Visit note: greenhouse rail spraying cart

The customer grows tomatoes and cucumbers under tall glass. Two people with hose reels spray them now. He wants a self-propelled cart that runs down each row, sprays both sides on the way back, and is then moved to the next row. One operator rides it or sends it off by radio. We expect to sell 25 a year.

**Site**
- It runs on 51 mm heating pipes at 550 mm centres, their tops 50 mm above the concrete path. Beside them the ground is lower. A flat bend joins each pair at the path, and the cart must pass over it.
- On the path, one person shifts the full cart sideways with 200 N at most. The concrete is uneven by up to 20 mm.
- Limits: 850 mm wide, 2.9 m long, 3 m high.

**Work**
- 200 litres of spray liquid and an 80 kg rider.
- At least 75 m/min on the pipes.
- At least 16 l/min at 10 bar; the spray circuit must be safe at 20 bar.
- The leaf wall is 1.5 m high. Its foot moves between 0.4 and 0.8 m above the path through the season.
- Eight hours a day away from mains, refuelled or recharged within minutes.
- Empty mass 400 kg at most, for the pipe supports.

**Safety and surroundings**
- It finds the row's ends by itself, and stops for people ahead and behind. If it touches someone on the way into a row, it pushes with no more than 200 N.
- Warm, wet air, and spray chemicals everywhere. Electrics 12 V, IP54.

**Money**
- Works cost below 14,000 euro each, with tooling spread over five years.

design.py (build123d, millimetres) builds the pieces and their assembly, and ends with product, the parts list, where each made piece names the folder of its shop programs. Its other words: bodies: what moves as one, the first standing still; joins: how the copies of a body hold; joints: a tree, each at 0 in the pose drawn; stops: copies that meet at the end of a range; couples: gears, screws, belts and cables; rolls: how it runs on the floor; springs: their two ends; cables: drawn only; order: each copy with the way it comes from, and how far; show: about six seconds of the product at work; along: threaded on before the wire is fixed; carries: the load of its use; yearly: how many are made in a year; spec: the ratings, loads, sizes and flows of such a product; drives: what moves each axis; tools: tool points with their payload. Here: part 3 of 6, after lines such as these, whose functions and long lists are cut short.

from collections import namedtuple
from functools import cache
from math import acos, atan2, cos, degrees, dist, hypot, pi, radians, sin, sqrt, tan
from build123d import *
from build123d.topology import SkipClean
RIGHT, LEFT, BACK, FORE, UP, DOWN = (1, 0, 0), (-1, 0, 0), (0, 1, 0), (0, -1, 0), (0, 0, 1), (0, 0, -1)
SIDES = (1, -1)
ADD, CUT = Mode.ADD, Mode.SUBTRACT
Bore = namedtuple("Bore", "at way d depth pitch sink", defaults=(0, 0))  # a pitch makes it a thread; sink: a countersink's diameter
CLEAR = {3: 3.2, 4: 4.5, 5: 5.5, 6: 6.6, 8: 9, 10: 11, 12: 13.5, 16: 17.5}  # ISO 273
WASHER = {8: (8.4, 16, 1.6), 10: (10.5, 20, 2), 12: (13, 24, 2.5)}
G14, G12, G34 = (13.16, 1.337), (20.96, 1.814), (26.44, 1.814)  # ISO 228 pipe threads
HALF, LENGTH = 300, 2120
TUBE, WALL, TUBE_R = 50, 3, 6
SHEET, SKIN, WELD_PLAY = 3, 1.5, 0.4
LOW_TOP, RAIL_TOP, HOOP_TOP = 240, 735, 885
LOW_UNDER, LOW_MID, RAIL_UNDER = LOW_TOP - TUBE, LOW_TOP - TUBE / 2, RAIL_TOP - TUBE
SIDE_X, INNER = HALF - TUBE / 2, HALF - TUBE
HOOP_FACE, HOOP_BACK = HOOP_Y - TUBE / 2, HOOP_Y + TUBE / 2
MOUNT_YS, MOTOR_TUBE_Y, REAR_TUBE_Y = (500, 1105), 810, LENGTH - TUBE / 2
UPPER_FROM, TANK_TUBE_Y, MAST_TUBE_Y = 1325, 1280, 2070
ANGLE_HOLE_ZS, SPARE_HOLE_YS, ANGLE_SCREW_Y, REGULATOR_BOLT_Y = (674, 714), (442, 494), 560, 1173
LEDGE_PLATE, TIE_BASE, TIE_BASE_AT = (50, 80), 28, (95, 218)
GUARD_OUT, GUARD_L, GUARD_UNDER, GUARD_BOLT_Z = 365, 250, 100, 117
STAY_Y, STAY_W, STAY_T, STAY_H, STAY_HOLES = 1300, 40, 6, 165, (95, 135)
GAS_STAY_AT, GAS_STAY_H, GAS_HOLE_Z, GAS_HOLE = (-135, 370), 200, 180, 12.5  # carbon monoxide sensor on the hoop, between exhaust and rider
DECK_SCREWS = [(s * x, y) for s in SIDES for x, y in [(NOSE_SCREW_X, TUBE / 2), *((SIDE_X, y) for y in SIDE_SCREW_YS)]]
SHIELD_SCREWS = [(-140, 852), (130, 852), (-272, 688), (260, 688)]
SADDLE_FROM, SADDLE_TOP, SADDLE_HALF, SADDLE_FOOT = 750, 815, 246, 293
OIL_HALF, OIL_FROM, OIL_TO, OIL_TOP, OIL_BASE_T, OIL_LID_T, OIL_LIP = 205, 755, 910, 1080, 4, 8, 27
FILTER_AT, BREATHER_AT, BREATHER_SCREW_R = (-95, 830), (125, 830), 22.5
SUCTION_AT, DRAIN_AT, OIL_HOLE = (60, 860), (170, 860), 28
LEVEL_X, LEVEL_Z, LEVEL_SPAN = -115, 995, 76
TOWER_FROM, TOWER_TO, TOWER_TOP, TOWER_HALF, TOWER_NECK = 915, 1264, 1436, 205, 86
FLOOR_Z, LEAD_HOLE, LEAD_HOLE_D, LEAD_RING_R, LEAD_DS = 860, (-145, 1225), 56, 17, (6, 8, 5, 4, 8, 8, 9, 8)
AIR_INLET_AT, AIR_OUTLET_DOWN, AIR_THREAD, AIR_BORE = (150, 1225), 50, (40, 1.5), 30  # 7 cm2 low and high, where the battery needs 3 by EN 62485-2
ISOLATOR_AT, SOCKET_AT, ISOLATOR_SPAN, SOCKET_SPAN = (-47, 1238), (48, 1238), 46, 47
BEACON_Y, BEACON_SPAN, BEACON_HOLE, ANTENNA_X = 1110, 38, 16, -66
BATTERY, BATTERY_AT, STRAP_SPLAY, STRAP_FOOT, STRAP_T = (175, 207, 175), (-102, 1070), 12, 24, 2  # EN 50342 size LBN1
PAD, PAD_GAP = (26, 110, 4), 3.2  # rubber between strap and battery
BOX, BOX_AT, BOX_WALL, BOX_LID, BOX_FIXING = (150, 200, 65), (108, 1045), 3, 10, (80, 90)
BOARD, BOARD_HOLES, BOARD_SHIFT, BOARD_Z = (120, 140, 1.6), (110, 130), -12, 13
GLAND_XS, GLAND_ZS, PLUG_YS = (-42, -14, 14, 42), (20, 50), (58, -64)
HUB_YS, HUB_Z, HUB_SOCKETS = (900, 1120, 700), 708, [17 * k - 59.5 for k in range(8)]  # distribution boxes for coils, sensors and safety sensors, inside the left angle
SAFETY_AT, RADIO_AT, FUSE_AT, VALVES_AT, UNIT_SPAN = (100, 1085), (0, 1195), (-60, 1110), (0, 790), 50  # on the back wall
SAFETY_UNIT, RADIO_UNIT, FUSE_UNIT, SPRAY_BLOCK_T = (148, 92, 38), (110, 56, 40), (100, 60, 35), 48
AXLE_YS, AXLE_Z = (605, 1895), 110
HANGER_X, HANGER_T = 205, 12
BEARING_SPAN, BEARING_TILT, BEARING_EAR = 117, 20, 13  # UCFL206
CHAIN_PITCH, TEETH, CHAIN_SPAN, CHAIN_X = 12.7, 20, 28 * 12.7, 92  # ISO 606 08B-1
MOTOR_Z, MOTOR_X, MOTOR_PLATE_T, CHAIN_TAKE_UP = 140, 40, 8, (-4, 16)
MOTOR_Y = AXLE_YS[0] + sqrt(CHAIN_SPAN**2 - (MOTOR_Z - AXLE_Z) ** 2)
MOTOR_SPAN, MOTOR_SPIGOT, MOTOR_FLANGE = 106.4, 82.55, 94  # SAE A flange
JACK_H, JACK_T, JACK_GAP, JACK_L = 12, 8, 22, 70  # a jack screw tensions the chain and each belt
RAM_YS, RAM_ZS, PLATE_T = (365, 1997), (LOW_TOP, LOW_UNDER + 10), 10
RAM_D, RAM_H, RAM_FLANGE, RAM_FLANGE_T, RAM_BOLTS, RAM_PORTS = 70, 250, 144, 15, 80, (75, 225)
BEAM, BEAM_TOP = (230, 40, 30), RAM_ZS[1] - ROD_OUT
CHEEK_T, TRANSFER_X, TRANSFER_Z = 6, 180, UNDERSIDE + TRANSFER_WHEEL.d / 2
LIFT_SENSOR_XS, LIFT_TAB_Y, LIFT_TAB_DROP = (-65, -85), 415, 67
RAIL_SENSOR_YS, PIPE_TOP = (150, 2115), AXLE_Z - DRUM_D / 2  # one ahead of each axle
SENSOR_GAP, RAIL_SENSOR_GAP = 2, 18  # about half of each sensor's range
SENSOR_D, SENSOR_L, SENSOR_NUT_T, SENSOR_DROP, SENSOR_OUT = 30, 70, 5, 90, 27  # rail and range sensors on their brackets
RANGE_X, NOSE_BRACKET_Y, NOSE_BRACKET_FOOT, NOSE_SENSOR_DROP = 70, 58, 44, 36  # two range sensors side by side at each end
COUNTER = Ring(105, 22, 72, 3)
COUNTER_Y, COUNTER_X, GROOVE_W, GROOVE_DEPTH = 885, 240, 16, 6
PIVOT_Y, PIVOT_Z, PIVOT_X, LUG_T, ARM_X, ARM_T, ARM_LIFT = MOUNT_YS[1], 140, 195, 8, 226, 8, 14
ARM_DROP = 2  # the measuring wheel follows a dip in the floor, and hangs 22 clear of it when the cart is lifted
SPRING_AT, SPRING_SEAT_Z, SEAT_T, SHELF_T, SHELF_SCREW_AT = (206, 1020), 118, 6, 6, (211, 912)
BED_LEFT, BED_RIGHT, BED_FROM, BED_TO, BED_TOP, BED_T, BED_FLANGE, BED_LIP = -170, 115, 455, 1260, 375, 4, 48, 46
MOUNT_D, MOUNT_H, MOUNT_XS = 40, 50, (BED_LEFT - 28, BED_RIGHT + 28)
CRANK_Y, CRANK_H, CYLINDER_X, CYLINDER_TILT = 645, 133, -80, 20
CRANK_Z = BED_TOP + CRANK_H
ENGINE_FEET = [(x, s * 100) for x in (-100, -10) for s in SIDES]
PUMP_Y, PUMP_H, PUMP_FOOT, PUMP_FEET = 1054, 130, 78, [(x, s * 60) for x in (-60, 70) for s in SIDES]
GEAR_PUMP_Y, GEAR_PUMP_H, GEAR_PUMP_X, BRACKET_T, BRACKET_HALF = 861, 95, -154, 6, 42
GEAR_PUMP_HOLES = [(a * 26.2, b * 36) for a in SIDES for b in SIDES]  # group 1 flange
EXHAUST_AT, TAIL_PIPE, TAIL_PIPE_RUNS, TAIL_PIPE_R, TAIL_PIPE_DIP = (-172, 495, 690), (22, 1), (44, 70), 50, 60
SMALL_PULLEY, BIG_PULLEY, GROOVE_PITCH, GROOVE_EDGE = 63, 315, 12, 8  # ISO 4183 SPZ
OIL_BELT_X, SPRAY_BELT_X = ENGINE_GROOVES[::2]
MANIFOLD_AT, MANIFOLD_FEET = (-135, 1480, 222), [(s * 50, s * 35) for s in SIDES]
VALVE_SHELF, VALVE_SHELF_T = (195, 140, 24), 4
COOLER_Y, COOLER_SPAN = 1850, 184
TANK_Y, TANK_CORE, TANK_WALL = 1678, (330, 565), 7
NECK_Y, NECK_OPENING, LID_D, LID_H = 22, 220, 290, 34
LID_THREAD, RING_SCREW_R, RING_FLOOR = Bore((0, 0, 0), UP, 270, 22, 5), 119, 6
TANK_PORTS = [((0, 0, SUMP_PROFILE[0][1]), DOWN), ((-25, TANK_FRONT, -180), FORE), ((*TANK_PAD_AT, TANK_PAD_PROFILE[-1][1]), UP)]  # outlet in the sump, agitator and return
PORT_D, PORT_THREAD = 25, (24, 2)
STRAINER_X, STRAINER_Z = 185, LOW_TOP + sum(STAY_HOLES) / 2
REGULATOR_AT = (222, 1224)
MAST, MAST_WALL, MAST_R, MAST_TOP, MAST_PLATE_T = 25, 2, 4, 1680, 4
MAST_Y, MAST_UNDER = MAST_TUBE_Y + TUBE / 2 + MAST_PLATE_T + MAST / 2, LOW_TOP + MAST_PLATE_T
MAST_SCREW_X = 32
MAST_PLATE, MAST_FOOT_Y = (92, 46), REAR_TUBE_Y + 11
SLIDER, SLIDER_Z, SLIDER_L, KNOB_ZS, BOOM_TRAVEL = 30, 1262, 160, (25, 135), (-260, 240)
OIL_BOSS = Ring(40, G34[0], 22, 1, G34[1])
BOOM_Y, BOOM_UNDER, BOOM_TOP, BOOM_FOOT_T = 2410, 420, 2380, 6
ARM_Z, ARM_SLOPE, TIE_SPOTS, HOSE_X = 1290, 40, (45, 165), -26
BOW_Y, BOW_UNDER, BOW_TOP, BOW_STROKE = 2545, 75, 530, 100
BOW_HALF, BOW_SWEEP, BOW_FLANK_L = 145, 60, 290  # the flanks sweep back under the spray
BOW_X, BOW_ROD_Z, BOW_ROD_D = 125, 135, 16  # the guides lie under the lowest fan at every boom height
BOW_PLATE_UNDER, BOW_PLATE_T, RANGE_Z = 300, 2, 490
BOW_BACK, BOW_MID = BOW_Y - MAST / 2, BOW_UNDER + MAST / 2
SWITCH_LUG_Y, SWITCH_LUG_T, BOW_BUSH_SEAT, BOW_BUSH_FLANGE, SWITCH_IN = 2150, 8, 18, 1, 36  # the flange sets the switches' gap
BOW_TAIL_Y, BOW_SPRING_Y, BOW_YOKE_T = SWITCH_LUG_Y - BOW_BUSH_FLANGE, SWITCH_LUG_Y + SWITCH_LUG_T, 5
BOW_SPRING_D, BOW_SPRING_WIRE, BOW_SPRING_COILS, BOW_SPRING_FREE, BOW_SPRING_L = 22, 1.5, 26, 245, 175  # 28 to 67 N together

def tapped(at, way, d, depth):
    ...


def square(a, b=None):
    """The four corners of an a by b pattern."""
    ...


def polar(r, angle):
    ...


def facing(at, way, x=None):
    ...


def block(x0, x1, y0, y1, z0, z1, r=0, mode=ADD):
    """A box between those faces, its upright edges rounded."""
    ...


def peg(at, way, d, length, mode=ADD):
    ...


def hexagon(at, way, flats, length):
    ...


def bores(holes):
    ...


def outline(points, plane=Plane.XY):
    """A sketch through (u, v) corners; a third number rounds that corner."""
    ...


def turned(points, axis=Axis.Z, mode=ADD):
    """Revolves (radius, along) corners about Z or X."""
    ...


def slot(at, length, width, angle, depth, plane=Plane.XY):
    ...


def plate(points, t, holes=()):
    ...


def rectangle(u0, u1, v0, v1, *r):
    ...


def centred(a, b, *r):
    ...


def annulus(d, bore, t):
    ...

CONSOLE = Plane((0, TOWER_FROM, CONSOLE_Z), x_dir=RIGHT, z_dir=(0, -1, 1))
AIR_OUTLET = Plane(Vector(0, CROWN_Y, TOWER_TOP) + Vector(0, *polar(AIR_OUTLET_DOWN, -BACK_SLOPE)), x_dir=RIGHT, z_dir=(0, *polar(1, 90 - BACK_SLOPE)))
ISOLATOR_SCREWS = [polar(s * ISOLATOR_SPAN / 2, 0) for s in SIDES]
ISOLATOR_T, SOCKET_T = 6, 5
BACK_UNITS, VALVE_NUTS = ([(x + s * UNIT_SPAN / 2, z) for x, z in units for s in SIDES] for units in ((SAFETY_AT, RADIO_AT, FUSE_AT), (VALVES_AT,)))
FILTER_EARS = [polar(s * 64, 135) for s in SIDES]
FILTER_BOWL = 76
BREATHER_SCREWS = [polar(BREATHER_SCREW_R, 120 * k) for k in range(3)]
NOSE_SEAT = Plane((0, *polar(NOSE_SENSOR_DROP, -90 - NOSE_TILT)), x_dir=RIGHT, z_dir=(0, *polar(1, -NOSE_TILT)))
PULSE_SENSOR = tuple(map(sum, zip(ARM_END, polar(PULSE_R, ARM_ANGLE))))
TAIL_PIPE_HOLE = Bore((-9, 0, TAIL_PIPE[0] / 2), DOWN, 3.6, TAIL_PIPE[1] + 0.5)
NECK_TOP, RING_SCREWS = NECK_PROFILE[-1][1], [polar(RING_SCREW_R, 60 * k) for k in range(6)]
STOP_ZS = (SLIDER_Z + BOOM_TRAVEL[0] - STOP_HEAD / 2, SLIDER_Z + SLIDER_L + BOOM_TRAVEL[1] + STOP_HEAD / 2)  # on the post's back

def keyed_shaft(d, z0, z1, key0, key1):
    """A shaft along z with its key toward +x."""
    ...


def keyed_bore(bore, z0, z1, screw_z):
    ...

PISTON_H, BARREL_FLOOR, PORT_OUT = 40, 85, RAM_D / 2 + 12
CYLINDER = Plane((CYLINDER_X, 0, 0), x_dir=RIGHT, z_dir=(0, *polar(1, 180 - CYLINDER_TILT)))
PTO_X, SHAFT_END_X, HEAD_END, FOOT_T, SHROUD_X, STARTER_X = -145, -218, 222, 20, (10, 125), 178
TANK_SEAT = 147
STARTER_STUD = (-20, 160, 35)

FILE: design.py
@cache
def make_engine_block():
    with BuildPart() as piece:
        block(-125, 60, -118, 118, -CRANK_H, FOOT_T - CRANK_H, r=14)
        extrude(outline([(-80, FOOT_T - CRANK_H), (80, FOOT_T - CRANK_H), (98, -20, 40), (80, 95, 50), (-75, 95, 30), (-98, -20, 40)], Plane.YZ.offset(PTO_X)), SHROUD_X[0] - PTO_X)
        peg((PTO_X, 0, 0), LEFT, 80, 8)
        with Locations(CYLINDER):
            with Locations((0, 0, 140)):
                Box(92, 92, 2 * (HEAD_END - 140))
        for s in range(105, HEAD_END - 20, 12):
            with BuildSketch(CYLINDER.offset(s)):
                RectangleRounded(128, 124, 18)
            extrude(amount=4)
        with BuildSketch(CYLINDER.offset(HEAD_END - 14)):
            RectangleRounded(120, 120, 36)
        extrude(amount=14)
        peg((-40, -195, 72), RIGHT, 44, 112)  # carburettor
        block(18, 62, -217, -173, 40, 105, r=8)
        peg((40, -195, 40), DOWN, 46, 30)
        hexagon((40, -195, 10), DOWN, 12, 6)
        peg((62, -200, 35), RIGHT, 26, 42)  # fuel cock
        peg((-105, 120, 35), RIGHT, 66, 115)  # starter motor
        block(-20, 5, 80, 120, 10, 60)
        peg(STARTER_STUD, FORE, 10, 10)
        for x in (-130, -30):
            block(x, x + 25, -40, 60, 90, TANK_SEAT)
        peg((-110, -170, 100), UP, 32, TANK_SEAT - 100)  # exhaust
        bores([Bore((PTO_X - 8, 0, 0), RIGHT, 25.1, 120), *(Bore((x, y, -CRANK_H), UP, CLEAR[10], FOOT_T) for x, y in ENGINE_FEET)])
    return piece.part


def make_rocker_cover():
    shape = [(-30, -58, 12), (30, -58, 12), (58, -14, 14), (46, 58, 20), (-46, 58, 20), (-58, -14, 14)]
    with BuildPart() as piece:
        extrude(outline(shape, CYLINDER.offset(HEAD_END)), 8)
        loft([outline([(u * k, v * k, r * k) for u, v, r in shape], CYLINDER.offset(HEAD_END + z)) for k, z in ((0.86, 8), (0.74, 30))])
        with Locations(CYLINDER.offset(HEAD_END + 30)), Locations((0, 8)):
            Cone(21, 18, 5, align=(Align.CENTER, Align.CENTER, Align.MIN))
        hexagon(CYLINDER.from_local_coords((0, 8, HEAD_END + 35)), CYLINDER.z_dir, 12, 6)
        add(make_engine_block(), mode=CUT)
    return piece.part


def make_fan_shroud():
    """The starter cord and its grip are left out."""
    with BuildPart() as piece:
        with BuildSketch(Plane.YZ.offset(SHROUD_X[0])):
            Circle(126)
            Polygon((-158, -62), (-50, -115), (0, 0), (-15, 125), (-158, 92), align=None)
        extrude(amount=SHROUD_X[1] - SHROUD_X[0])
        fillet(piece.faces().sort_by(Axis.X)[-1].edges(), 10)
        turned([(0, SHROUD_X[1]), (96, SHROUD_X[1]), (96, SHROUD_X[1] + 6), (90, SHROUD_X[1] + 6), (84, STARTER_X, 12), (0, STARTER_X)], Axis.X)
        for r, length, count in ((58, 22, 24), (85, 20, 36)):  # air slots in the starter's face, and round its side
            with BuildSketch(Plane.YZ.offset(STARTER_X)), PolarLocations(r, count):
                Rectangle(length, 6)
            extrude(amount=-36, mode=CUT)
        peg((STARTER_X, 0, 0), RIGHT, 80, 2)
        add(make_engine_block(), mode=CUT)
    return piece.part


def make_air_cleaner():
    with BuildPart() as piece:
        block(18, 160, -250, -100, TANK_SEAT + 10, 282, r=30)
        fillet(piece.faces().sort_by(Axis.Z)[-1].edges(), 22)
        block(15, 163, -253, -97, TANK_SEAT + 2, TANK_SEAT + 12, r=33)
        loft([outline(rectangle(72, 140, -228, -162, 15), Plane.XY.offset(95)), outline(rectangle(20, 158, -248, -110, 28), Plane.XY.offset(TANK_SEAT + 2))])
        block(72, 140, -228, -162, 52, 95, r=15)
        for y in (-212, -178):
            hexagon((140, y, 70), RIGHT, 10, 6)
        add(make_engine_block(), mode=CUT)
    return piece.part


def make_muffler():
    mouth, (d, wall) = Vector(EXHAUST_AT) - Vector(0, CRANK_Y, CRANK_Z), TAIL_PIPE
    end = mouth + Vector(-18, 0, 0)
    with BuildPart() as piece:
        block(-165, 5, -240, -100, TANK_SEAT, 270, r=25)
        fillet(piece.faces().sort_by(Axis.Z)[-1].edges(), 20)
        peg(end, RIGHT, d - 2 * wall - 0.2, 25)
        bores([Bore(end, RIGHT, 16, 25), Bore(mouth + Vector(TAIL_PIPE_HOLE.at), DOWN, 2.7, d / 2)])
    return piece.part


FUEL_TANK, FUEL_SEAM, FUEL_TOP, FILLER = (-165, 135, -88, 140), 205, 292, (0, 15)


def make_fuel_tank():
    x0, x1, y0, y1 = FUEL_TANK
    section = lambda inset, z: outline(rectangle(x0 + inset, x1 - inset, y0 + inset, y1 - inset, 50 - inset), Plane.XY.offset(z))
    with BuildPart() as piece:
        loft([section(14, TANK_SEAT), section(0, FUEL_SEAM)])
        extrude(section(0, FUEL_SEAM), FUEL_TOP - FUEL_SEAM)
        fillet(piece.faces().sort_by(Axis.Z)[-1].edges(), 42)
        extrude(section(-6, FUEL_SEAM), 4)
        with BuildPart(mode=Mode.PRIVATE) as panel:
            extrude(outline(rectangle(x0 + 8, x1 - 8, FUEL_SEAM, FUEL_TOP + 4, 42), Plane.XZ.offset(-FILLER[1])), 46, both=True)
            fillet(panel.edges().filter_by(lambda edge: abs(edge.tangent_at(0.5).Y) < 0.5), 3)
        add(panel.part)
    return piece.part


def make_fuel_cap():
    with BuildPart() as piece:
        with BuildSketch(Plane((*FILLER, FUEL_TOP + 4))):
            Circle(42)
            with PolarLocations(52, 12):
                Circle(13, mode=CUT)
        extrude(amount=20)
        peg((*FILLER, FUEL_TOP + 24), UP, 72, 5)
    return piece.part


# ---------------------------------------------------------------- bought: belts, pumps and valves
ENGINE_HUB, GEAR_PUMP_HUB, SPRAY_PUMP_HUB, PULLEY_SCREW_Z = -160, -162, -185, 5  # where each pulley's hub ends
BELT_SECTION = [(2, -4.85), (2, 4.85), (-6, 2.4), (-6, -2.4)]  # out from the pitch line, across


def make_crankshaft():
    return keyed_shaft(25, -112, PTO_X - SHAFT_END_X, PTO_X - ENGINE_HUB + 2, PTO_X - SHAFT_END_X - 4)


def make_pulley(d, grooves, hub, bore):
    """z runs to the left from the hub's end."""
    zs = [hub - x for x in grooves]
    near, far = zs[0] - GROOVE_EDGE, zs[-1] + GROOVE_EDGE
    with BuildPart() as piece:
        peg((0, 0, 0), UP, bore + 22, far)
        peg((0, 0, near), UP, d + 4, far - near)
        for z in zs:
            turned([(d / 2 + r, z + across) for r, across in BELT_SECTION], mode=CUT)
        if d == BIG_PULLEY:
            for z in (near, far - 5):
                turned(rectangle(bore / 2 + 11, d / 2 - 14, z, z + 5), mode=CUT)
            with PolarLocations(d * 0.29, 6):
                Cylinder(36, 100, mode=CUT)
        keyed_bore(bore, 0, far, PULLEY_SCREW_Z)
    return piece.part


def make_belt(span, d):
    """Round a small pulley at the origin and one of diameter d along x."""
    lean = degrees(acos((SMALL_PULLEY - d) / 2 / span))
    (u, v), (p, q) = polar(SMALL_PULLEY / 2, lean), polar(d / 2, lean)
    with BuildPart() as piece:
        with BuildLine() as path:
            ThreePointArc((u, v), (-SMALL_PULLEY / 2, 0), (u, -v))
            Line((u, -v), (span + p, -q))
            ThreePointArc((span + p, -q), (span + d / 2, 0), (span + p, q))
            Line((span + p, q), (u, v))
        sweep(outline(BELT_SECTION, Plane((u, v, 0), x_dir=(u, v, 0), z_dir=(v, -u, 0))), path=path.wire())
    return piece.part


PUMP_THREADS = [tapped((x, y, -PUMP_H), UP, 8, 18) for x, y in PUMP_FEET]
PUMP_HEADS, PUMP_HEAD_X, PUMP_NOSE, PUMP_RING = (90, 210, 330), 55, -165, 78
PUMP_INLET, PUMP_OUTLET = (158, -112, 48), (158, 15, -100)


def make_pump_case():
    with BuildPart() as piece:
        turned([(0, PUMP_NOSE), (32, PUMP_NOSE), (38, -90), (62, -70), (62, 112, 10), (0, 112)], Axis.X)
        for angle in PUMP_HEADS:
            peg((PUMP_HEAD_X, 0, 0), (0, *polar(1, angle)), 86, 92)
            peg((PUMP_HEAD_X, 0, 0), (0, *polar(1, angle)), 60, 97)
        for x in (-60, 70):
            block(x - 14, x + 14, -PUMP_FOOT, PUMP_FOOT, -PUMP_H, 20 - PUMP_H)
            block(x - 6, x + 6, -25, 25, -PUMP_H, -50)
        peg((-30, 0, 50), UP, 44, 85)  # oil sight glass
        bores([Bore((PUMP_NOSE, 0, 0), RIGHT, 25.1, 120), *PUMP_THREADS])
    return piece.part


def make_pump_heads():
    with BuildPart() as piece:
        turned(rectangle(PUMP_RING - 15, PUMP_RING + 15, 117, 147, 10), Axis.X)
        for angle in PUMP_HEADS:
            way = (0, *polar(1, angle))
            seat = Plane(Vector(PUMP_HEAD_X, 0, 0) + Vector(way) * 92, x_dir=RIGHT, z_dir=way)
            extrude(outline(rectangle(-50, 90, -44, 44, 24), seat), 18)
            peg(seat.origin, way, 60, 5, CUT)
            with Locations(seat.offset(18)):
                Cone(42, 30, 10, align=(Align.CENTER, Align.CENTER, Align.MIN))
            for u, v in square(66, 62):
                hexagon(seat.from_local_coords((u, v, 18)), way, 13, 6)
            extrude(outline(rectangle(68, 86, -14, 14), seat), -12)
        for end, way, d in ((PUMP_INLET, BACK, 25), (PUMP_OUTLET, UP, 14)):
            knee = Vector(end) + Vector(way) * (d + 22)
            peg(end, way, d, d + 22)
            peg(knee + Vector(d * 0.7, 0, 0), LEFT, d + 3, 48)
    return piece.part


def make_pump_shaft():
    return keyed_shaft(25, -120, PUMP_NOSE - SHAFT_END_X, PUMP_NOSE - SPRAY_PUMP_HUB + 2, PUMP_NOSE - SHAFT_END_X - 4)


GEAR_PUMP_THREADS = [tapped((0, u, v), RIGHT, 6, 14) for u, v in GEAR_PUMP_HOLES]
GEAR_PUMP_INLET, GEAR_PUMP_OUTLET = (55, 0, 58), (102, 0, 0)


def make_gear_pump():
    with BuildPart() as piece:
        extrude(outline(rectangle(-35, 35, -45, 45, 8), Plane.YZ), 16)
        extrude(outline(rectangle(-34, 34, -40, 40, 16), Plane.YZ.offset(16)), 72)
        peg((0, 0, 0), LEFT, 25.4, 5)
        hexagon(GEAR_PUMP_INLET, DOWN, 30, 18)
        hexagon(GEAR_PUMP_OUTLET, LEFT, 22, 14)
        bores([Bore((-5, 0, 0), RIGHT, 15.1, 60), *GEAR_PUMP_THREADS])
    return piece.part


def make_gear_pump_shaft():
    return keyed_shaft(15, -55, GEAR_PUMP_X - OIL_BELT_X + GROOVE_EDGE, GEAR_PUMP_X - GEAR_PUMP_HUB + 2, GEAR_PUMP_X - OIL_BELT_X + 6)


MANIFOLD, VALVE_YS, VALVE_H, VALVE_SCREWS = (140, 110, 90), (-26, 26), 50, square(40.5, 31.75)  # ISO 4401 size 03
MANIFOLD_THREADS = [tapped((x, y, 0), UP, 8, 18) for x, y in MANIFOLD_FEET] + [tapped((u, y + v, MANIFOLD[2]), DOWN, 5, 14) for y in VALVE_YS for u, v in VALVE_SCREWS]
PORT_L, PORT_PITCH = 18, 46  # a spanner goes on each hose nut from above or from the side
MANIFOLD_PORTS = {name: ((column * PORT_PITCH, face * (MANIFOLD[1] / 2 + PORT_L), (MANIFOLD[2] + row * PORT_PITCH) / 2), (0, face, 0)) for name, face, column, row in (
    ("near up", -1, -1, 1), ("near down", -1, 0, 1), ("pump", -1, 1, 1), ("ahead", -1, 0, -1), ("astern", -1, 1, -1), ("tank", 1, -1, 1), ("far down", 1, 0, 1), ("far up", 1, 1, 1))}
COIL_X = 66


def make_manifold():
    with BuildPart() as piece:
        block(-MANIFOLD[0] / 2, MANIFOLD[0] / 2, -MANIFOLD[1] / 2, MANIFOLD[1] / 2, 0, MANIFOLD[2], r=3)
        for at, way in MANIFOLD_PORTS.values():
            hexagon(at, -Vector(way), 19, PORT_L)
        for y, length in ((-25, 40), (25, 25)):  # relief valve, bypass cock
            hexagon((-MANIFOLD[0] / 2, y, 70), LEFT, 22, length)
        bores(MANIFOLD_THREADS)
    return piece.part


def make_oil_valve():
    with BuildPart() as piece:
        block(-33, 33, -23, 23, 0, VALVE_H, r=2)
        for s in SIDES:
            peg((s * 33, 0, 25), (s, 0, 0), 44, 56)
            peg((s * 33, 0, 25), (s, 0, 0), 26, 66)
            block(s * COIL_X - 14, s * COIL_X + 14, -14, 14, 40, 76, r=3)
        bores(Bore((u, v, 0), UP, CLEAR[5], VALVE_H) for u, v in VALVE_SCREWS)
    return piece.part


COOLER_INLET, COOLER_OUTLET, COOLER_PLUG, COOLER_FOOT_T = (47, -108, 45), (88, -60, 140), (5, -84, 100), 3


def make_oil_cooler():
    """About the middle of the rail's top; the fan blows inward through the core."""
    with BuildPart() as piece:
        block(25, 70, -90, 90, 28, 172, r=4)
        with Locations(Plane.YZ.offset(70)), Locations((12, 100)), GridLocations(0, 9, 1, 12):
            Box(100, 5, 16, mode=CUT)
        peg((25, 0, 100), LEFT, 140, 45)
        with Locations(Plane.YZ.offset(-20)), Locations((0, 100)), PolarLocations(45, 18):
            Box(36, 6, 40, mode=CUT)
        for y in (s * COOLER_SPAN / 2 for s in SIDES):
            block(-18, 25, y - 14, y + 14, 0, COOLER_FOOT_T)
            block(22, 25, y - 14, y + 14, 0, 50)
            peg((0, y, 0), UP, CLEAR[8], COOLER_FOOT_T, CUT)
        hexagon(COOLER_INLET, BACK, 24, PORT_L)
        hexagon(COOLER_OUTLET, LEFT, 24, PORT_L)
        peg(COOLER_PLUG, BACK, 16, 18)
    return piece.part


MOUNT_THREADS = [tapped((0, 0, 0), UP, 8, 14), tapped((0, 0, MOUNT_H), DOWN, 8, 14)]


def make_rubber_mount():
    r = MOUNT_D / 2
    with BuildPart() as piece:
        turned([(0, 0), (r, 0), (r, 4), (r - 3, MOUNT_H / 2, 60), (r, MOUNT_H - 4), (r, MOUNT_H), (0, MOUNT_H)])
        bores(MOUNT_THREADS)
    return piece.part


# ---------------------------------------------------------------- bought: fittings of the oil tank
FILTER_PORT, FILTER_EAR_T = Bore((60, 0, 30), LEFT, G34[0], 16, G34[1]), 10
RETURN_END = (45, -98, -85)


def make_oil_filter():
    with BuildPart() as piece:
        turned([(0, -150), (FILTER_BOWL / 2, -150, 15), (FILTER_BOWL / 2, 0), (52, 0), (52, FILTER_EAR_T), (47, FILTER_EAR_T), (47, 44), (54, 46), (54, 58, 3), (44, 64), (0, 66)])
        for z, angle in ((0, 135), (46, 45)):
            with BuildSketch(Plane.XY.offset(z)):
                SlotOverall(148, 24, rotation=angle)
            extrude(amount=FILTER_EAR_T)
        for s in SIDES:
            hexagon((*polar(s * 61, 45), 56), UP, 11, 8)
        peg(FILTER_PORT.at, LEFT, 42, 30)
        bores([FILTER_PORT, *(Bore((u, v, 0), UP, CLEAR[8], FILTER_EAR_T) for u, v in FILTER_EARS)])
    return piece.part


def make_return_elbow():
    x, y, z = RETURN_END
    with BuildPart() as piece:
        with BuildLine() as path:
            FilletPolyline((x, 0, 0), (x, y, 0), (x, y, z), radius=26)
        with BuildSketch(Plane((x, 0, 0), z_dir=FORE)):
            Circle(9)
        sweep(path=path.wire())
        peg((-14, 0, 0), RIGHT, G34[0], x + 30)
        hexagon((0, 0, 0), RIGHT, 32, 12)
        hexagon((x, -16, 0), FORE, 27, 18)
        hexagon((x, -42, 0), FORE, 27, 18)
        peg(RETURN_END, UP, 25, 36)
    return piece.part


FILLER_T, FILLER_THREAD = 4, Bore((0, 0, 22), UP, 34, 12, 2)


def make_filler_neck():
    r, top = FILLER_THREAD.d / 2, FILLER_THREAD.at[2] + FILLER_THREAD.depth
    with BuildPart() as piece:
        turned([(OIL_HOLE / 2, 0), (28, 0), (28, FILLER_T), (r, FILLER_T), (r, top), (OIL_HOLE / 2, top)])
        bores(Bore((u, v, 0), UP, CLEAR[4], FILLER_T) for u, v in BREATHER_SCREWS)
    return piece.part


def make_breather():
    with BuildPart() as piece:
        turned([(0, FILLER_THREAD.at[2]), (19, FILLER_THREAD.at[2]), (19, 32), (24, 32), (24, 54, 6), (0, 54)])
        bores([FILLER_THREAD])
    return piece.part


LEVEL_T = 18


def make_level_gauge():
    with BuildPart() as piece:
        block(-19, 19, -LEVEL_SPAN / 2 - 17, LEVEL_SPAN / 2 + 17, 0, LEVEL_T, r=9)
        slot((0, 0), 46, 18, 90, 3, Plane.XY.offset(LEVEL_T - 3))
        bores(Bore((0, s * LEVEL_SPAN / 2, 0), UP, 11, LEVEL_T) for s in SIDES)
    return piece.part


SUCTION_TAIL = Bore((0, 0, 0), DOWN, G34[0], 14, G34[1])


def make_suction_strainer():
    """Its gauze begins 20 above the tank's floor, so that sludge and water stay for the drain plug; the gauze is drawn smooth."""
    gauze = OIL_BOSS.length + OIL_BASE_T + 20
    with BuildPart() as piece:
        peg(SUCTION_TAIL.at, DOWN, SUCTION_TAIL.d, SUCTION_TAIL.depth)
        peg((0, 0, 0), DOWN, 19, gauze)
        peg((0, 0, -gauze), DOWN, 23, 100)
        hexagon((0, 0, 0), UP, 32, 10)
        peg((0, 0, 0), UP, 20, 36)
        peg((0, 0, 36), DOWN, 15, 36 + gauze + 98, CUT)
    return piece.part


def make_drain_plug():
    with BuildPart() as piece:
        peg(SUCTION_TAIL.at, DOWN, SUCTION_TAIL.d, SUCTION_TAIL.depth)
        peg((0, 0, 0), DOWN, 10, OIL_BOSS.length)  # magnet
        peg((0, 0, 0), UP, 33, 3)
        hexagon((0, 0, 0), UP, 24, 12)
    return piece.part


# ---------------------------------------------------------------- bought: spray circuit
BULKHEAD_OUT, BULKHEAD_TAIL = 28, 45


def make_lid_ring():
    with BuildPart() as piece:
        turned(rectangle(NECK_OPENING / 2, LID_THREAD.d / 2, 0, LID_THREAD.depth))
        bores(Bore((u, v, z), UP, d, LID_THREAD.depth) for u, v in RING_SCREWS for z, d in ((0, 4), (RING_FLOOR, 9)))
    return piece.part

def make_tank_lid():
    with BuildPart() as piece:
        turned([(0, 0), (LID_D / 2 - 2, 0), (LID_D / 2 - 2, LID_H - 1, 5), (60, LID_H + 6, 900), (0, LID_H + 6)])
        with Locations((0, 0, 14)), PolarLocations(LID_D / 2 - 2, 16):
            Box(5, 6, 28)
        bores([LID_THREAD])
    return piece.part


def make_bulkhead(tail):
    with BuildPart() as piece:
        peg((0, 0, 0), DOWN, PORT_THREAD[0], 20)
        hexagon((0, 0, 0), UP, 36, 7)
        peg((0, 0, 0), UP, 27, BULKHEAD_OUT + 15)
        peg((0, 0, BULKHEAD_OUT), RIGHT, tail, BULKHEAD_TAIL)
        bores([Bore((0, 0, -20), UP, 19, BULKHEAD_OUT + 31), Bore((0, 0, BULKHEAD_OUT), RIGHT, 0.72 * tail, BULKHEAD_TAIL)])
    return piece.part


TANK_DRAIN = Bore((0, 0, BULKHEAD_OUT + 32), DOWN, G12[0], 14, G12[1])
JET_THREAD = Bore((0, 0, 0), UP, PORT_THREAD[0], 16, PORT_THREAD[1])


def make_outlet_tee():
    elbow = make_bulkhead(25)
    with BuildPart() as piece:
        add(elbow)
        peg(TANK_DRAIN.at, DOWN, 27, 17)
        bores([TANK_DRAIN, TANK_DRAIN._replace(d=15, depth=32)])
    return piece.part


def make_drain_cock(d, screwed):
    flats = round(1.3 * d)
    with BuildPart() as piece:
        peg((0, 0, 0), DOWN, d, screwed)
        hexagon((0, 0, 0), UP, flats, 2 * d)
        peg((0, 0, d), BACK, d / 2, flats / 2 + 4)
        block(-d, d, flats / 2 + 4, flats / 2 + 8, 0.75 * d, 1.25 * d)
        bores([Bore((0, 0, -screwed), UP, 0.6 * d, screwed + 0.6 * d), Bore((0, 0, 2 * d), DOWN, 0.6 * d, 0.6 * d)])
    return piece.part


def make_agitator():
    """A 5 mm jet draws the mix in at two windows, and drives it along the floor; it is the nut of its bulkhead elbow."""
    with BuildPart() as piece:
        hexagon((0, 0, 0), UP, 36, 20)
        turned([(0, 20), (16, 20), (13, 56), (11, 66), (15, 110), (0, 110)])
        turned([(0, 0), (9, 0), (9, 22), (2.5, 32), (2.5, 36), (9, 36), (9, 56), (7, 66), (13, 110), (0, 110)], mode=CUT)
        bores([JET_THREAD, Bore((-16, 0, 46), RIGHT, 14, 32)])
    return piece.part


STAY_X = INNER + TUBE_R
STRAINER_THREADS = [tapped((STAY_X - STRAINER_X, 0, LOW_TOP + z - STRAINER_Z), LEFT, 8, 16) for z in STAY_HOLES]
STRAINER_INLET, STRAINER_OUTLET, STRAINER_NOSE = (-85, -10, 0), (10, -115, -72), -105


def make_strainer():
    with BuildPart() as piece:
        for y, d, length in ((STRAINER_NOSE, 84, 60), (-50, 104, 26), (-30, 92, 105)):
            peg((0, y, 0), BACK, d, length)
        block(30, STAY_X - STRAINER_X, -18, 18, -34, 34)
        peg(STRAINER_INLET, RIGHT, 26, 50)
        peg(STRAINER_OUTLET, BACK, 26, 50)
        peg((STRAINER_OUTLET[0], -68, -88), UP, 30, 60)
        bores(STRAINER_THREADS)
    return piece.part


def make_strainer_cap():
    with BuildPart() as piece:
        with BuildSketch(Plane.XZ.offset(-STRAINER_NOSE)):
            Circle(40)
            with PolarLocations(44, 10):
                Circle(7, mode=CUT)
        extrude(amount=22)
        peg((0, STRAINER_NOSE - 22, 0), FORE, 52, 12)
    return piece.part


REGULATOR_THREADS = [tapped((HALF - SHEET - REGULATOR_AT[0], REGULATOR_BOLT_Y - REGULATOR_AT[1], z - RAIL_TOP), LEFT, 8, 16) for z in ANGLE_HOLE_ZS]


def make_regulator():
    out, y = REGULATOR_THREADS[0].at[:2]
    with BuildPart() as piece:
        turned([(0, -175), (8, -175), (8, -150), (17, -150), (17, -85), (22, -80), (22, -35), (16, -30), (16, -18), (23, -14), (23, 18, 10), (0, 22)])
        hexagon((0, 0, -150), UP, 36, 16)
        peg((0, 0, 2), FORE, 22, 48)
        hexagon((0, -24, 2), FORE, 28, 12)
        peg((0, 38, -165), UP, 16, 70)
        peg((0, 0, -103), BACK, 20, 48)
        block(0, 22, y - 10, 0, -70, -45)
        block(8, out, y - 10, y + 10, -71, -11)
        bores(REGULATOR_THREADS)
    return piece.part


def unit_threads():
    return [tapped((s * UNIT_SPAN / 2, 0, 0), UP, 5, 10) for s in SIDES]


def make_wall_unit(width, height, depth):
    """A housing that two screws hold on the tower's back wall."""
    with BuildPart() as piece:
        block(-width / 2, width / 2, -height / 2, height / 2, 0, depth, r=4)
        block(-width / 2 + 8, width / 2 - 8, -height / 2 - 8, -height / 2, 6, depth - 10)
        bores(unit_threads())
    return piece.part


def make_distribution_box():
    with BuildPart() as piece:
        block(-75, 75, -16, 16, 0, 18, r=5)
        for x in HUB_SOCKETS:
            peg((x, 0, 18), UP, 14, 8)
        peg((75, 0, 9), RIGHT, 16, 12)
        bores(unit_threads())
    return piece.part


SPRAY_INLET, SPRAY_OUTLETS = (0, -4, SPRAY_BLOCK_T + 26), [(s * 45, -48, 24) for s in SIDES]


def make_spray_valves():
    """Screwed on from the front, so that it comes off with the tank in place; the gauge faces the regulator."""
    with BuildPart() as piece:
        block(-62, 62, -22, 14, 0, SPRAY_BLOCK_T, r=5)
        for s, outlet in zip(SIDES, SPRAY_OUTLETS):
            peg((s * 28, 14, 22), BACK, 36, 44)  # coils
            block(s * 40 - 12, s * 40 + 12, 30, 54, 30, 60, r=3)  # plugs
            peg(outlet, BACK, 14, 26)
        peg(SPRAY_INLET, DOWN, 14, 26)
        peg((-62, -4, 22), LEFT, 22, 50)  # pressure transducer
        peg((62, -10, 36), RIGHT, 12, 38)
        peg((100, -10, 36), RIGHT, 63, 24)  # gauge
        bores(Bore((s * UNIT_SPAN / 2, 0, 0), UP, CLEAR[5], SPRAY_BLOCK_T) for s in SIDES)
    return piece.part


def make_nozzle():
    """A turn-over holder: one tip points outward, the spare one down."""
    with BuildPart() as piece:
        peg((0, 0, 0), DOWN, G14[0], 9)
        hexagon((0, 0, 0), UP, 19, 4)
        turned([(0, 4), (14, 4, 3), (14, 18, 3), (0, 18)])
        hexagon((0, 0, 18), UP, 19, 5)
        peg((0, 0, 11), RIGHT, 13, 34)
        hexagon((28, 0, 11), RIGHT, 17, 12)
        bores([Bore((0, 0, -9), UP, 7, 27), Bore((0, 0, 0), UP, 1.5, 23)])
    return piece.part


def make_hose_tie():
    """Round the arm and the hose beside it."""
    def loop(t):
        far = HOSE_X - 10 - t
        return outline([(-MAST / 2 - t, far, 10 + t), (MAST / 2 + t, far, 10 + t), (MAST / 2 + t, MAST / 2 + t, MAST_R + t), (-MAST / 2 - t, MAST / 2 + t, MAST_R + t)], Plane.YZ)

    with BuildPart() as piece:
        extrude(loop(1.2), 2.4, both=True)
        extrude(loop(0), 2.4, both=True, mode=CUT)
    return piece.part


def make_tie_base():
    with BuildPart() as piece:
        block(-TIE_BASE / 2, TIE_BASE / 2, -TIE_BASE / 2, TIE_BASE / 2, 0, 2, r=2)
        block(-6, 6, -6, 6, 2, 6, r=1)
        block(-6, 6, -2.6, 2.6, 2, 4, mode=CUT)
        block(-2.6, 2.6, -6, 6, 2, 4, mode=CUT)
    return piece.part


KNOB_STUD = 25


def make_knob():
    with BuildPart() as piece:
        turned([(0, 0), (3.4, 0), (4, 0.6), (4, KNOB_STUD), (9, KNOB_STUD), (10, KNOB_STUD + 8), (26, KNOB_STUD + 8, 3), (26, KNOB_STUD + 22, 5), (0, KNOB_STUD + 22)])
        with Locations((0, 0, KNOB_STUD + 15)), PolarLocations(31, 7):
            Cylinder(8, 20, mode=CUT)
    return piece.part


# ---------------------------------------------------------------- bought: console and electrics
DISPLAY, SCREEN, SCREEN_UP = (124.5, 109.5, 13), (95, 54), 17


def make_display():
    w, h, t = DISPLAY
    with BuildPart() as piece:
        block(-w / 2, w / 2, -h / 2, h / 2, 0, t, r=8)
        fillet(piece.faces().sort_by(Axis.Z)[-1].edges(), 2)
        block(-SCREEN[0] / 2, SCREEN[0] / 2, SCREEN_UP - SCREEN[1] / 2, SCREEN_UP + SCREEN[1] / 2, t - 1, t, mode=CUT)
        for x, y, d in [(s * x, -26, 12) for s in SIDES for x in (28, 44)] + [(s * 17, -41, 11) for s in SIDES] + [(0, -33, 20)]:
            peg((x, y, t), UP, d, 1.5)
        peg((0, 0, 0), DOWN, 52, 22)
    return piece.part


def make_screen():
    with BuildPart() as piece:
        block(-SCREEN[0] / 2, SCREEN[0] / 2, SCREEN_UP - SCREEN[1] / 2, SCREEN_UP + SCREEN[1] / 2, DISPLAY[2] - 1, DISPLAY[2])
    return piece.part


CONTACTS_L = 46


def make_start_button():
    with BuildPart() as piece:
        turned([(0, -SHEET - CONTACTS_L), (9, -SHEET - CONTACTS_L), (9, -18), (11, -18), (11, 0), (15, 0), (15, 7), (13, 10), (11.5, 10), (11.5, 8), (0, 9)])
    return piece.part


STOP_RING_T = 1


def make_stop_button():
    with BuildPart() as piece:
        turned([(0, -18), (11, -18), (11, 0), (15, 0), (15, 14), (12, 14), (12, 22), (20, 24), (20, 36, 8), (0, 39)])
    return piece.part


def make_contact_block():
    """With the ring nut that holds a button in the panel."""
    with BuildPart() as piece:
        peg((0, 0, 0), UP, 30, 8)
        block(-15, 15, -20, 20, 8, CONTACTS_L, r=2)
        peg((0, 0, 0), UP, 22, 20, CUT)
    return piece.part


BEACON_FOOT_T = 6
ISOLATOR_STEM = [(0, 10), (11, 10), (11, 16), (6, 16), (6, 26), (0, 26)]


def make_isolator():
    with BuildPart() as piece:
        turned([(0, -40), (15, -40), (15, 0), (30, 0), (30, ISOLATOR_T), (17, ISOLATOR_T), (17, 26), (0, 26)])
        turned(ISOLATOR_STEM, mode=CUT)
        for s in SIDES:
            peg((s * 8, 0, -40), DOWN, 8, 16)
        bores(Bore((u, v, 0), UP, CLEAR[4], ISOLATOR_T) for u, v in ISOLATOR_SCREWS)
    return piece.part


def make_isolator_handle():
    with BuildPart() as piece:
        peg((0, 0, 26), UP, 34, 26)
        turned(ISOLATOR_STEM)
        block(-15, 15, 8, 28, 26, 60, r=5)
        block(-8, 8, -42, 20, 48, 62, r=5)
    return piece.part


def make_charging_socket():
    with BuildPart() as piece:
        block(-29, 29, -29, 29, 0, SOCKET_T, r=5)
        turned([(0, -28), (20, -28), (20, 0), (24, 0), (24, 30), (28, 30), (28, 40, 4), (0, 40)])
        block(-14, 14, 20, 36, 12, 36, r=2)
        block(-7, 7, -33, -20, 32, 37, r=3)
        bores(Bore((u, v, 0), UP, CLEAR[4], SOCKET_T) for u, v in square(SOCKET_SPAN))
    return piece.part


BEACON_D, BEACON_STEPS = 70, (22, 108, 138, 205, 297)


def make_beacon_foot():
    with BuildPart() as piece:
        turned([(7, 3), (12, 3), (12, 0), (BEACON_D / 2, 0), (BEACON_D / 2, BEACON_FOOT_T), (16, BEACON_FOOT_T, 4), (16, BEACON_STEPS[0]), (7, BEACON_STEPS[0])])
        bores(Bore((u, v, 0), UP, CLEAR[4], BEACON_FOOT_T) for u, v in square(BEACON_SPAN))
    return piece.part


def make_beacon_stalk():
    return annulus(25, 20, BEACON_STEPS[1] - BEACON_STEPS[0])


def make_beacon_base():
    with BuildPart() as piece:
        turned([(0, 0), (BEACON_D / 2, 0, 5), (BEACON_D / 2, BEACON_STEPS[2] - BEACON_STEPS[1]), (0, BEACON_STEPS[2] - BEACON_STEPS[1])])
    return piece.part


def make_beacon_lamp():
    with BuildPart() as piece:
        with BuildSketch():
            Circle(BEACON_D / 2 - 0.5)
            with PolarLocations(BEACON_D / 2 + 1, 24):
                Circle(2.2, mode=CUT)
        extrude(amount=BEACON_STEPS[3] - BEACON_STEPS[2])
    return piece.part


def make_beacon_sounder():
    r, h = BEACON_D / 2, BEACON_STEPS[4] - BEACON_STEPS[3]
    with BuildPart() as piece:
        turned([(0, 0), (r, 0), (r, 18), (r - 1, 20), (r - 1, h, 5), (0, h)])
        with Locations((0, 0, h)), PolarLocations(r - 4, 18):
            Box(8, 2.5, 10, mode=CUT)
    return piece.part


def make_antenna():
    with BuildPart() as piece:
        turned([(0, -14), (6, -14), (6, 0), (10, 0), (10, 5), (7, 7), (7, 45), (4.5, 82), (2.5, 84), (2, 480), (0, 480)])  # tip
    return piece.part


def make_gas_sensor():
    """Its gauze faces the rider."""
    with BuildPart() as piece:
        turned([(0, -14), (6, -14), (6, 0), (18, 0), (18, 26, 5), (11, 26), (11, 24), (0, 24)])
    return piece.part


POLES = [(62, s * 78, BATTERY[2]) for s in SIDES]


def make_battery():
    w, l, h = BATTERY
    with BuildPart() as piece:
        block(-w / 2, w / 2, -l / 2, l / 2, 0, h, r=6)
        for x, y, z in POLES:
            block(x - 20, w / 2, *sorted((y * 0.72, y * 1.4)), z - 20, z, mode=CUT)
            peg((x, y, z), DOWN, 18, 20)
    return piece.part


def make_strap_pad():
    return plate(centred(*PAD[:2], 3), PAD[2])


LID_SCREWS, GLANDS = square(BOX[0] - 16, BOX[1] - 16), [(x, BOX[1] / 2, z) for z in GLAND_ZS for x in GLAND_XS]
BOARD_SCREWS = [(u, v + BOARD_SHIFT) for u, v in square(*BOARD_HOLES)]
BOX_THREADS = [*(tapped((u, v, 0), UP, 5, 8) for u, v in square(*BOX_FIXING)), *(tapped((u, v, BOARD_Z), DOWN, 3, 7) for u, v in BOARD_SCREWS),
               *(tapped((u, v, BOX[2]), DOWN, 4, 12) for u, v in LID_SCREWS), *(Bore(at, FORE, 16, BOX_WALL, 1.5) for at in GLANDS)]


def make_control_box():
    w, l, h = BOX
    with BuildPart() as piece:
        block(-w / 2, w / 2, -l / 2, l / 2, 0, h, r=8)
        block(BOX_WALL - w / 2, w / 2 - BOX_WALL, BOX_WALL - l / 2, l / 2 - BOX_WALL, BOX_WALL, h, r=5, mode=CUT)
        for spots, d, top in ((square(*BOX_FIXING), 11, BOARD_Z - 4), (BOARD_SCREWS, 7, BOARD_Z), (LID_SCREWS, 13, h)):
            for u, v in spots:
                peg((u, v, 0), UP, d, top)
        bores(BOX_THREADS)
    return piece.part


def make_box_lid():
    w, l, _ = BOX
    with BuildPart() as piece:
        block(-w / 2, w / 2, -l / 2, l / 2, 0, BOX_LID, r=8)
        block(16 - w / 2, w / 2 - 16, 16 - l / 2, l / 2 - 16, 0, BOX_LID - BOX_WALL, r=5, mode=CUT)
        bores(Bore((u, v, 0), UP, CLEAR[4], BOX_LID) for u, v in LID_SCREWS)
    return piece.part


def make_gland():
    with BuildPart() as piece:
        hexagon((0, 0, 0), UP, 19, 3.5)
        turned([(0, -8), (8, -8), (8, 0), (7.6, 0), (7.6, 5.5), (10.6, 5.5), (10.6, 19), (7.6, 25), (0, 25)])
        peg((0, 0, -8), UP, 10, 33, CUT)
    return piece.part


AIR_STUB, AIR_NUT_T = 12, 6


def make_air_vent():
    """The air passes under its hood and over a collar that keeps the spray out."""
    r, b = AIR_THREAD[0] / 2, AIR_BORE / 2
    with BuildPart() as piece:
        turned([(b, -AIR_STUB), (r, -AIR_STUB), (r, 0), (r + 4, 0), (r + 4, 2), (b + 2, 2), (b + 2, 10), (b, 10)])
        turned([(0, 18), (30, 18), (30, 5), (32, 5), (32, 20, 3), (0, 20)])
        with Locations((0, 0, 10)), PolarLocations(b + 4, 4):
            Box(6, 2, 16)
    return piece.part


def make_grommet(hole, t=SHEET):
    r = hole / 2
    with BuildPart() as piece:
        turned([(r - 4, -t - 2), (r, -t - 2), (r + 0.8, -t), (r, -t), (r, 0), (r + 3, 0), (r + 3, 2), (r - 4, 2)])
    return piece.part


LEAD_SPOTS = [(0, 0), *(polar(LEAD_RING_R, 90 + 360 * k / (len(LEAD_DS) - 1)) for k in range(len(LEAD_DS) - 1))]


def make_cable_entry():
    """A shut grommet that grips and seals each lead in a hole of its own."""
    rim = make_grommet(LEAD_HOLE_D)
    with BuildPart() as piece:
        add(rim)
        peg((0, 0, 2), DOWN, LEAD_HOLE_D - 4, SHEET + 4)
        bores(Bore((u, v, 2), DOWN, d, SHEET + 4) for (u, v), d in zip(LEAD_SPOTS, LEAD_DS))
    return piece.part


# ---------------------------------------------------------------- places
def along(a, b, up=UP):
    """Lays a tube from a toward b."""
    return Location(Plane(a, x_dir=Vector(b) - Vector(a), z_dir=up))


def across(y, z=LOW_MID, half=INNER):
    return Pos(-half, y, z)


def upright(x, y, z, face=FORE):
    return facing((x, y, z), face, UP)


def lengthwise(x, y, z):
    """Stands a plate along the cart; its thickness runs to the right of x."""
    return facing((x, y, z), RIGHT, BACK)


def crosswise(x, y, z):
    """Stands a plate across the cart; its thickness runs forward of y."""
    return facing((x, y, z), FORE, RIGHT)


def on_wheels(x):
    return [facing((s * x, y, AXLE_Z), (s, 0, 0), UP) for y in AXLE_YS for s in SIDES]


def on_shaft(x, y, z):
    return facing((x, y, z), LEFT, UP)


def set_screw_in(hub, bore, z, length=10):
    return hub * facing((-bore / 2 - length, 0, z), LEFT)


def belt_to(x, y, z):
    return facing((x, CRANK_Y, CRANK_Z), RIGHT, (0, y - CRANK_Y, z - CRANK_Z))


def copies(piece, places, lift=0):
    return [place * Pos(0, 0, lift) * piece for place in places]


FLIP = Rot(180, 0, 0)
BEARINGS = [facing((s * HANGER_X, y, AXLE_Z), (-s, 0, 0), (0, *polar(1, BEARING_TILT))) for y in AXLE_YS for s in SIDES]
MOTOR = facing((MOTOR_X, MOTOR_Y, MOTOR_Z), RIGHT, DOWN)
JACKS = [facing((GEAR_PUMP_X - 2, GEAR_PUMP_Y - BRACKET_HALF, BED_TOP + JACK_H), FORE, RIGHT), facing((PUMP_FEET[0][0], PUMP_Y - PUMP_FOOT, BED_TOP + JACK_H), FORE, RIGHT),
         facing((MOTOR_X - JACK_H, MOTOR_Y - MOTOR_FLANGE / 2, MOTOR_Z), FORE, UP)]  # where each screw's tip bears
SPROCKETS = [facing((CHAIN_X, y, z), RIGHT, UP) for y, z in ((AXLE_YS[0], AXLE_Z), (MOTOR_Y, MOTOR_Z))]
RAM_PLATES = [Pos(0, y, z) for y, z in zip(RAM_YS, RAM_ZS)]
RAMS = [RAM_PLATES[0], RAM_PLATES[1] * Rot(0, 0, 180)]
RAM_ADAPTERS = [ram * facing((0, PORT_OUT, RAM_PORTS[0]), BACK) for ram in RAMS]
RAM_ELBOWS = [ram * facing((0, PORT_OUT, RAM_PORTS[1]), BACK, way) for ram, way in zip(RAMS, ((1, 0, -5), (1, 0, -2)))]
RAM_SEATS = [place * Pos(u, v, RAM_FLANGE_T) for place in RAM_PLATES for u, v in square(RAM_BOLTS)]
TRANSFERS = [(s * TRANSFER_X, y) for y in RAM_YS for s in SIDES]
CHEEK_OUT = BEAM[1] / 2 + CHEEK_T
LIFT_SENSORS = [facing((LIFT_SENSOR_XS[0], RAM_YS[0] + BEAM[1] / 2 + SENSOR_GAP, LOW_TOP - PLATE_T - LIFT_TAB_DROP), BACK), Pos(LIFT_SENSOR_XS[1], RAM_YS[1], BEAM_TOP + SENSOR_GAP)]
SENSOR_BRACKETS = [Pos(-SIDE_X, y + s * SENSOR_OUT, LOW_UNDER) * Rot(0, 0, 90 * s) for y, s in zip(RAIL_SENSOR_YS, SIDES)]
NOSE_BRACKET = Pos(0, NOSE_BRACKET_Y, LOW_UNDER)
RAIL_SEATS = [place * Pos(-SENSOR_OUT, 0, -SENSOR_DROP) for place in SENSOR_BRACKETS]
RANGE_SEATS = [*(NOSE_BRACKET * Location(NOSE_SEAT) * Pos(s * RANGE_X, 0, 0) for s in SIDES), *(crosswise(s * RANGE_X, BOW_BACK - BOW_PLATE_T, RANGE_Z) for s in SIDES)]
RAIL_SENSORS = [seat * Pos(0, 0, PIPE_TOP + RAIL_SENSOR_GAP + SENSOR_DROP - LOW_UNDER) for seat in RAIL_SEATS]
RANGE_SENSORS = [seat * Pos(0, 0, -SHEET - SENSOR_NUT_T - 3) for seat in RANGE_SEATS]
SENSOR_NUTS = [seat * Pos(0, 0, z) for seat, t in zip(RAIL_SEATS + RANGE_SEATS, [SHEET] * 4 + [BOW_PLATE_T] * 2) for z in (0, -t - SENSOR_NUT_T)]
AIR_VENTS = [Pos(*AIR_INLET_AT, FLOOR_Z - SHEET) * FLIP, Location(AIR_OUTLET)]
HUBS = [lengthwise(SHEET - HALF, y, HUB_Z) for y in HUB_YS]
PULSE_AT = (PIVOT_Y + PULSE_SENSOR[0], PIVOT_Z + PULSE_SENSOR[1])
COUNTER_END = COUNTER_X + COUNTER.length
ROD_HEAD_Z, STOP_NUT_Z = (PIVOT_Z + (face - PIVOT_Z) / cos(radians(swing)) + (PIVOT_Y - SPRING_AT[1] + 5) * tan(radians(swing))
                          for face, swing in ((SPRING_SEAT_Z - SEAT_T, -ARM_DROP), (SPRING_SEAT_Z, ARM_LIFT)))
MOUNTS = [(x, y) for y in MOUNT_YS for x in MOUNT_XS]
ENGINE, PUMP_Z, GEAR_PUMP_Z = Pos(0, CRANK_Y, CRANK_Z), BED_TOP + PUMP_H, BED_TOP + GEAR_PUMP_H
PULLEYS = [on_shaft(ENGINE_HUB, CRANK_Y, CRANK_Z), on_shaft(GEAR_PUMP_HUB, GEAR_PUMP_Y, GEAR_PUMP_Z), on_shaft(SPRAY_PUMP_HUB, PUMP_Y, PUMP_Z)]
OIL_BLOCK, COOLER = Pos(*MANIFOLD_AT), Pos(-SIDE_X, COOLER_Y, LOW_TOP)
COOLER_SEATS = [COOLER * Pos(0, s * COOLER_SPAN / 2, 0) for s in SIDES]
BED_UNDER, WASHER_T = BED_TOP - BED_T, WASHER[8][2]
FOOT_SEATS = [*(Pos(x, PUMP_Y + y, BED_UNDER) * FLIP for x, y in PUMP_FEET), *(OIL_BLOCK * Pos(x, y, -VALVE_SHELF_T) * FLIP for x, y in MANIFOLD_FEET)]
OIL_VALVES = [OIL_BLOCK * Pos(0, y, MANIFOLD[2]) for y in VALVE_YS]
OIL_BOSSES = [Pos(x, y, SADDLE_TOP - OIL_BOSS.length) for x, y in (SUCTION_AT, DRAIN_AT)]
FILLER_NECK = Pos(*BREATHER_AT, OIL_TOP)
OIL_FILTER = Pos(*FILTER_AT, OIL_TOP)
TANK = Pos(0, TANK_Y, RAIL_TOP)
BULKHEADS = [TANK * facing(at, way, tail) for (at, way), tail in zip(TANK_PORTS, (FORE, DOWN, LEFT))]
TOWER, CONTROL_BOX = Pos(0, TOWER_FROM, 0), Pos(*BOX_AT, FLOOR_Z)
ON_CONSOLE = lambda at: Location(CONSOLE) * Pos(*at)
ON_FRONT = lambda at: crosswise(at[0], TOWER_FROM, at[1])
ON_BACK = lambda at: crosswise(at[0], TOWER_TO - SHEET, at[1])
ON_TOP = lambda x, z=0: Pos(x, BEACON_Y, TOWER_TOP + z)
GAS_SENSOR = crosswise(GAS_STAY_AT[0], GAS_STAY_AT[1] - STAY_T, HOOP_TOP + GAS_HOLE_Z)
ARM = facing((0, MAST_Y + SLIDER / 2, ARM_Z), RIGHT, (0, *polar(1, -ARM_SLOPE)))
MAST_PLATES = [Pos(0, MAST_FOOT_Y, LOW_TOP), facing((0, MAST_TUBE_Y + TUBE / 2, RAIL_TOP - TUBE / 2), BACK, RIGHT)]
MAST_BOLTS = [place * Pos(s * MAST_SCREW_X, 0, 0) for place in MAST_PLATES for s in SIDES]
STOP_SEATS = [facing((0, MAST_Y + MAST / 2, z), BACK) for z in STOP_ZS]
DECK_SEATS, SHIELD_SEATS = [Pos(x, y, LOW_TOP) for x, y in DECK_SCREWS], [crosswise(x, HOOP_FACE, z) for x, z in SHIELD_SCREWS]
BEARING_SEATS = [place * Pos(s * BEARING_SPAN / 2, 0, BEARING_EAR) for place in BEARINGS for s in SIDES]
MOTOR_SEATS = [MOTOR * Pos(s * MOTOR_SPAN / 2, 0, MOTOR_PLATE_T) for s in SIDES]
VALVE_SEATS = [ON_BACK(at) for at in VALVE_NUTS]
GUARD_BOLTS = [facing((s * GUARD_OUT, AXLE_YS[1], GUARD_BOLT_Z), (s, 0, 0)) for s in SIDES]
BOOM_FOOT = Pos(0, BOOM_Y, BOOM_UNDER - BOOM_FOOT_T)
on_rods = lambda y, way, x=RIGHT: [facing((s * BOW_X, y, BOW_ROD_Z), way, x) for s in SIDES]
BOW_SWITCHES = [facing((s * (BOW_X - SWITCH_IN), SWITCH_LUG_Y, BOW_ROD_Z), BACK) for s in SIDES]
BOW_FLANKS = [facing((s * BOW_HALF, BOW_Y, BOW_MID), (0, 0, s), polar(1, -90 + s * (90 - BOW_SWEEP))) for s in SIDES]
BOW_COLLARS = on_rods(BOW_SPRING_Y + BOW_SPRING_L, BACK, LEFT)
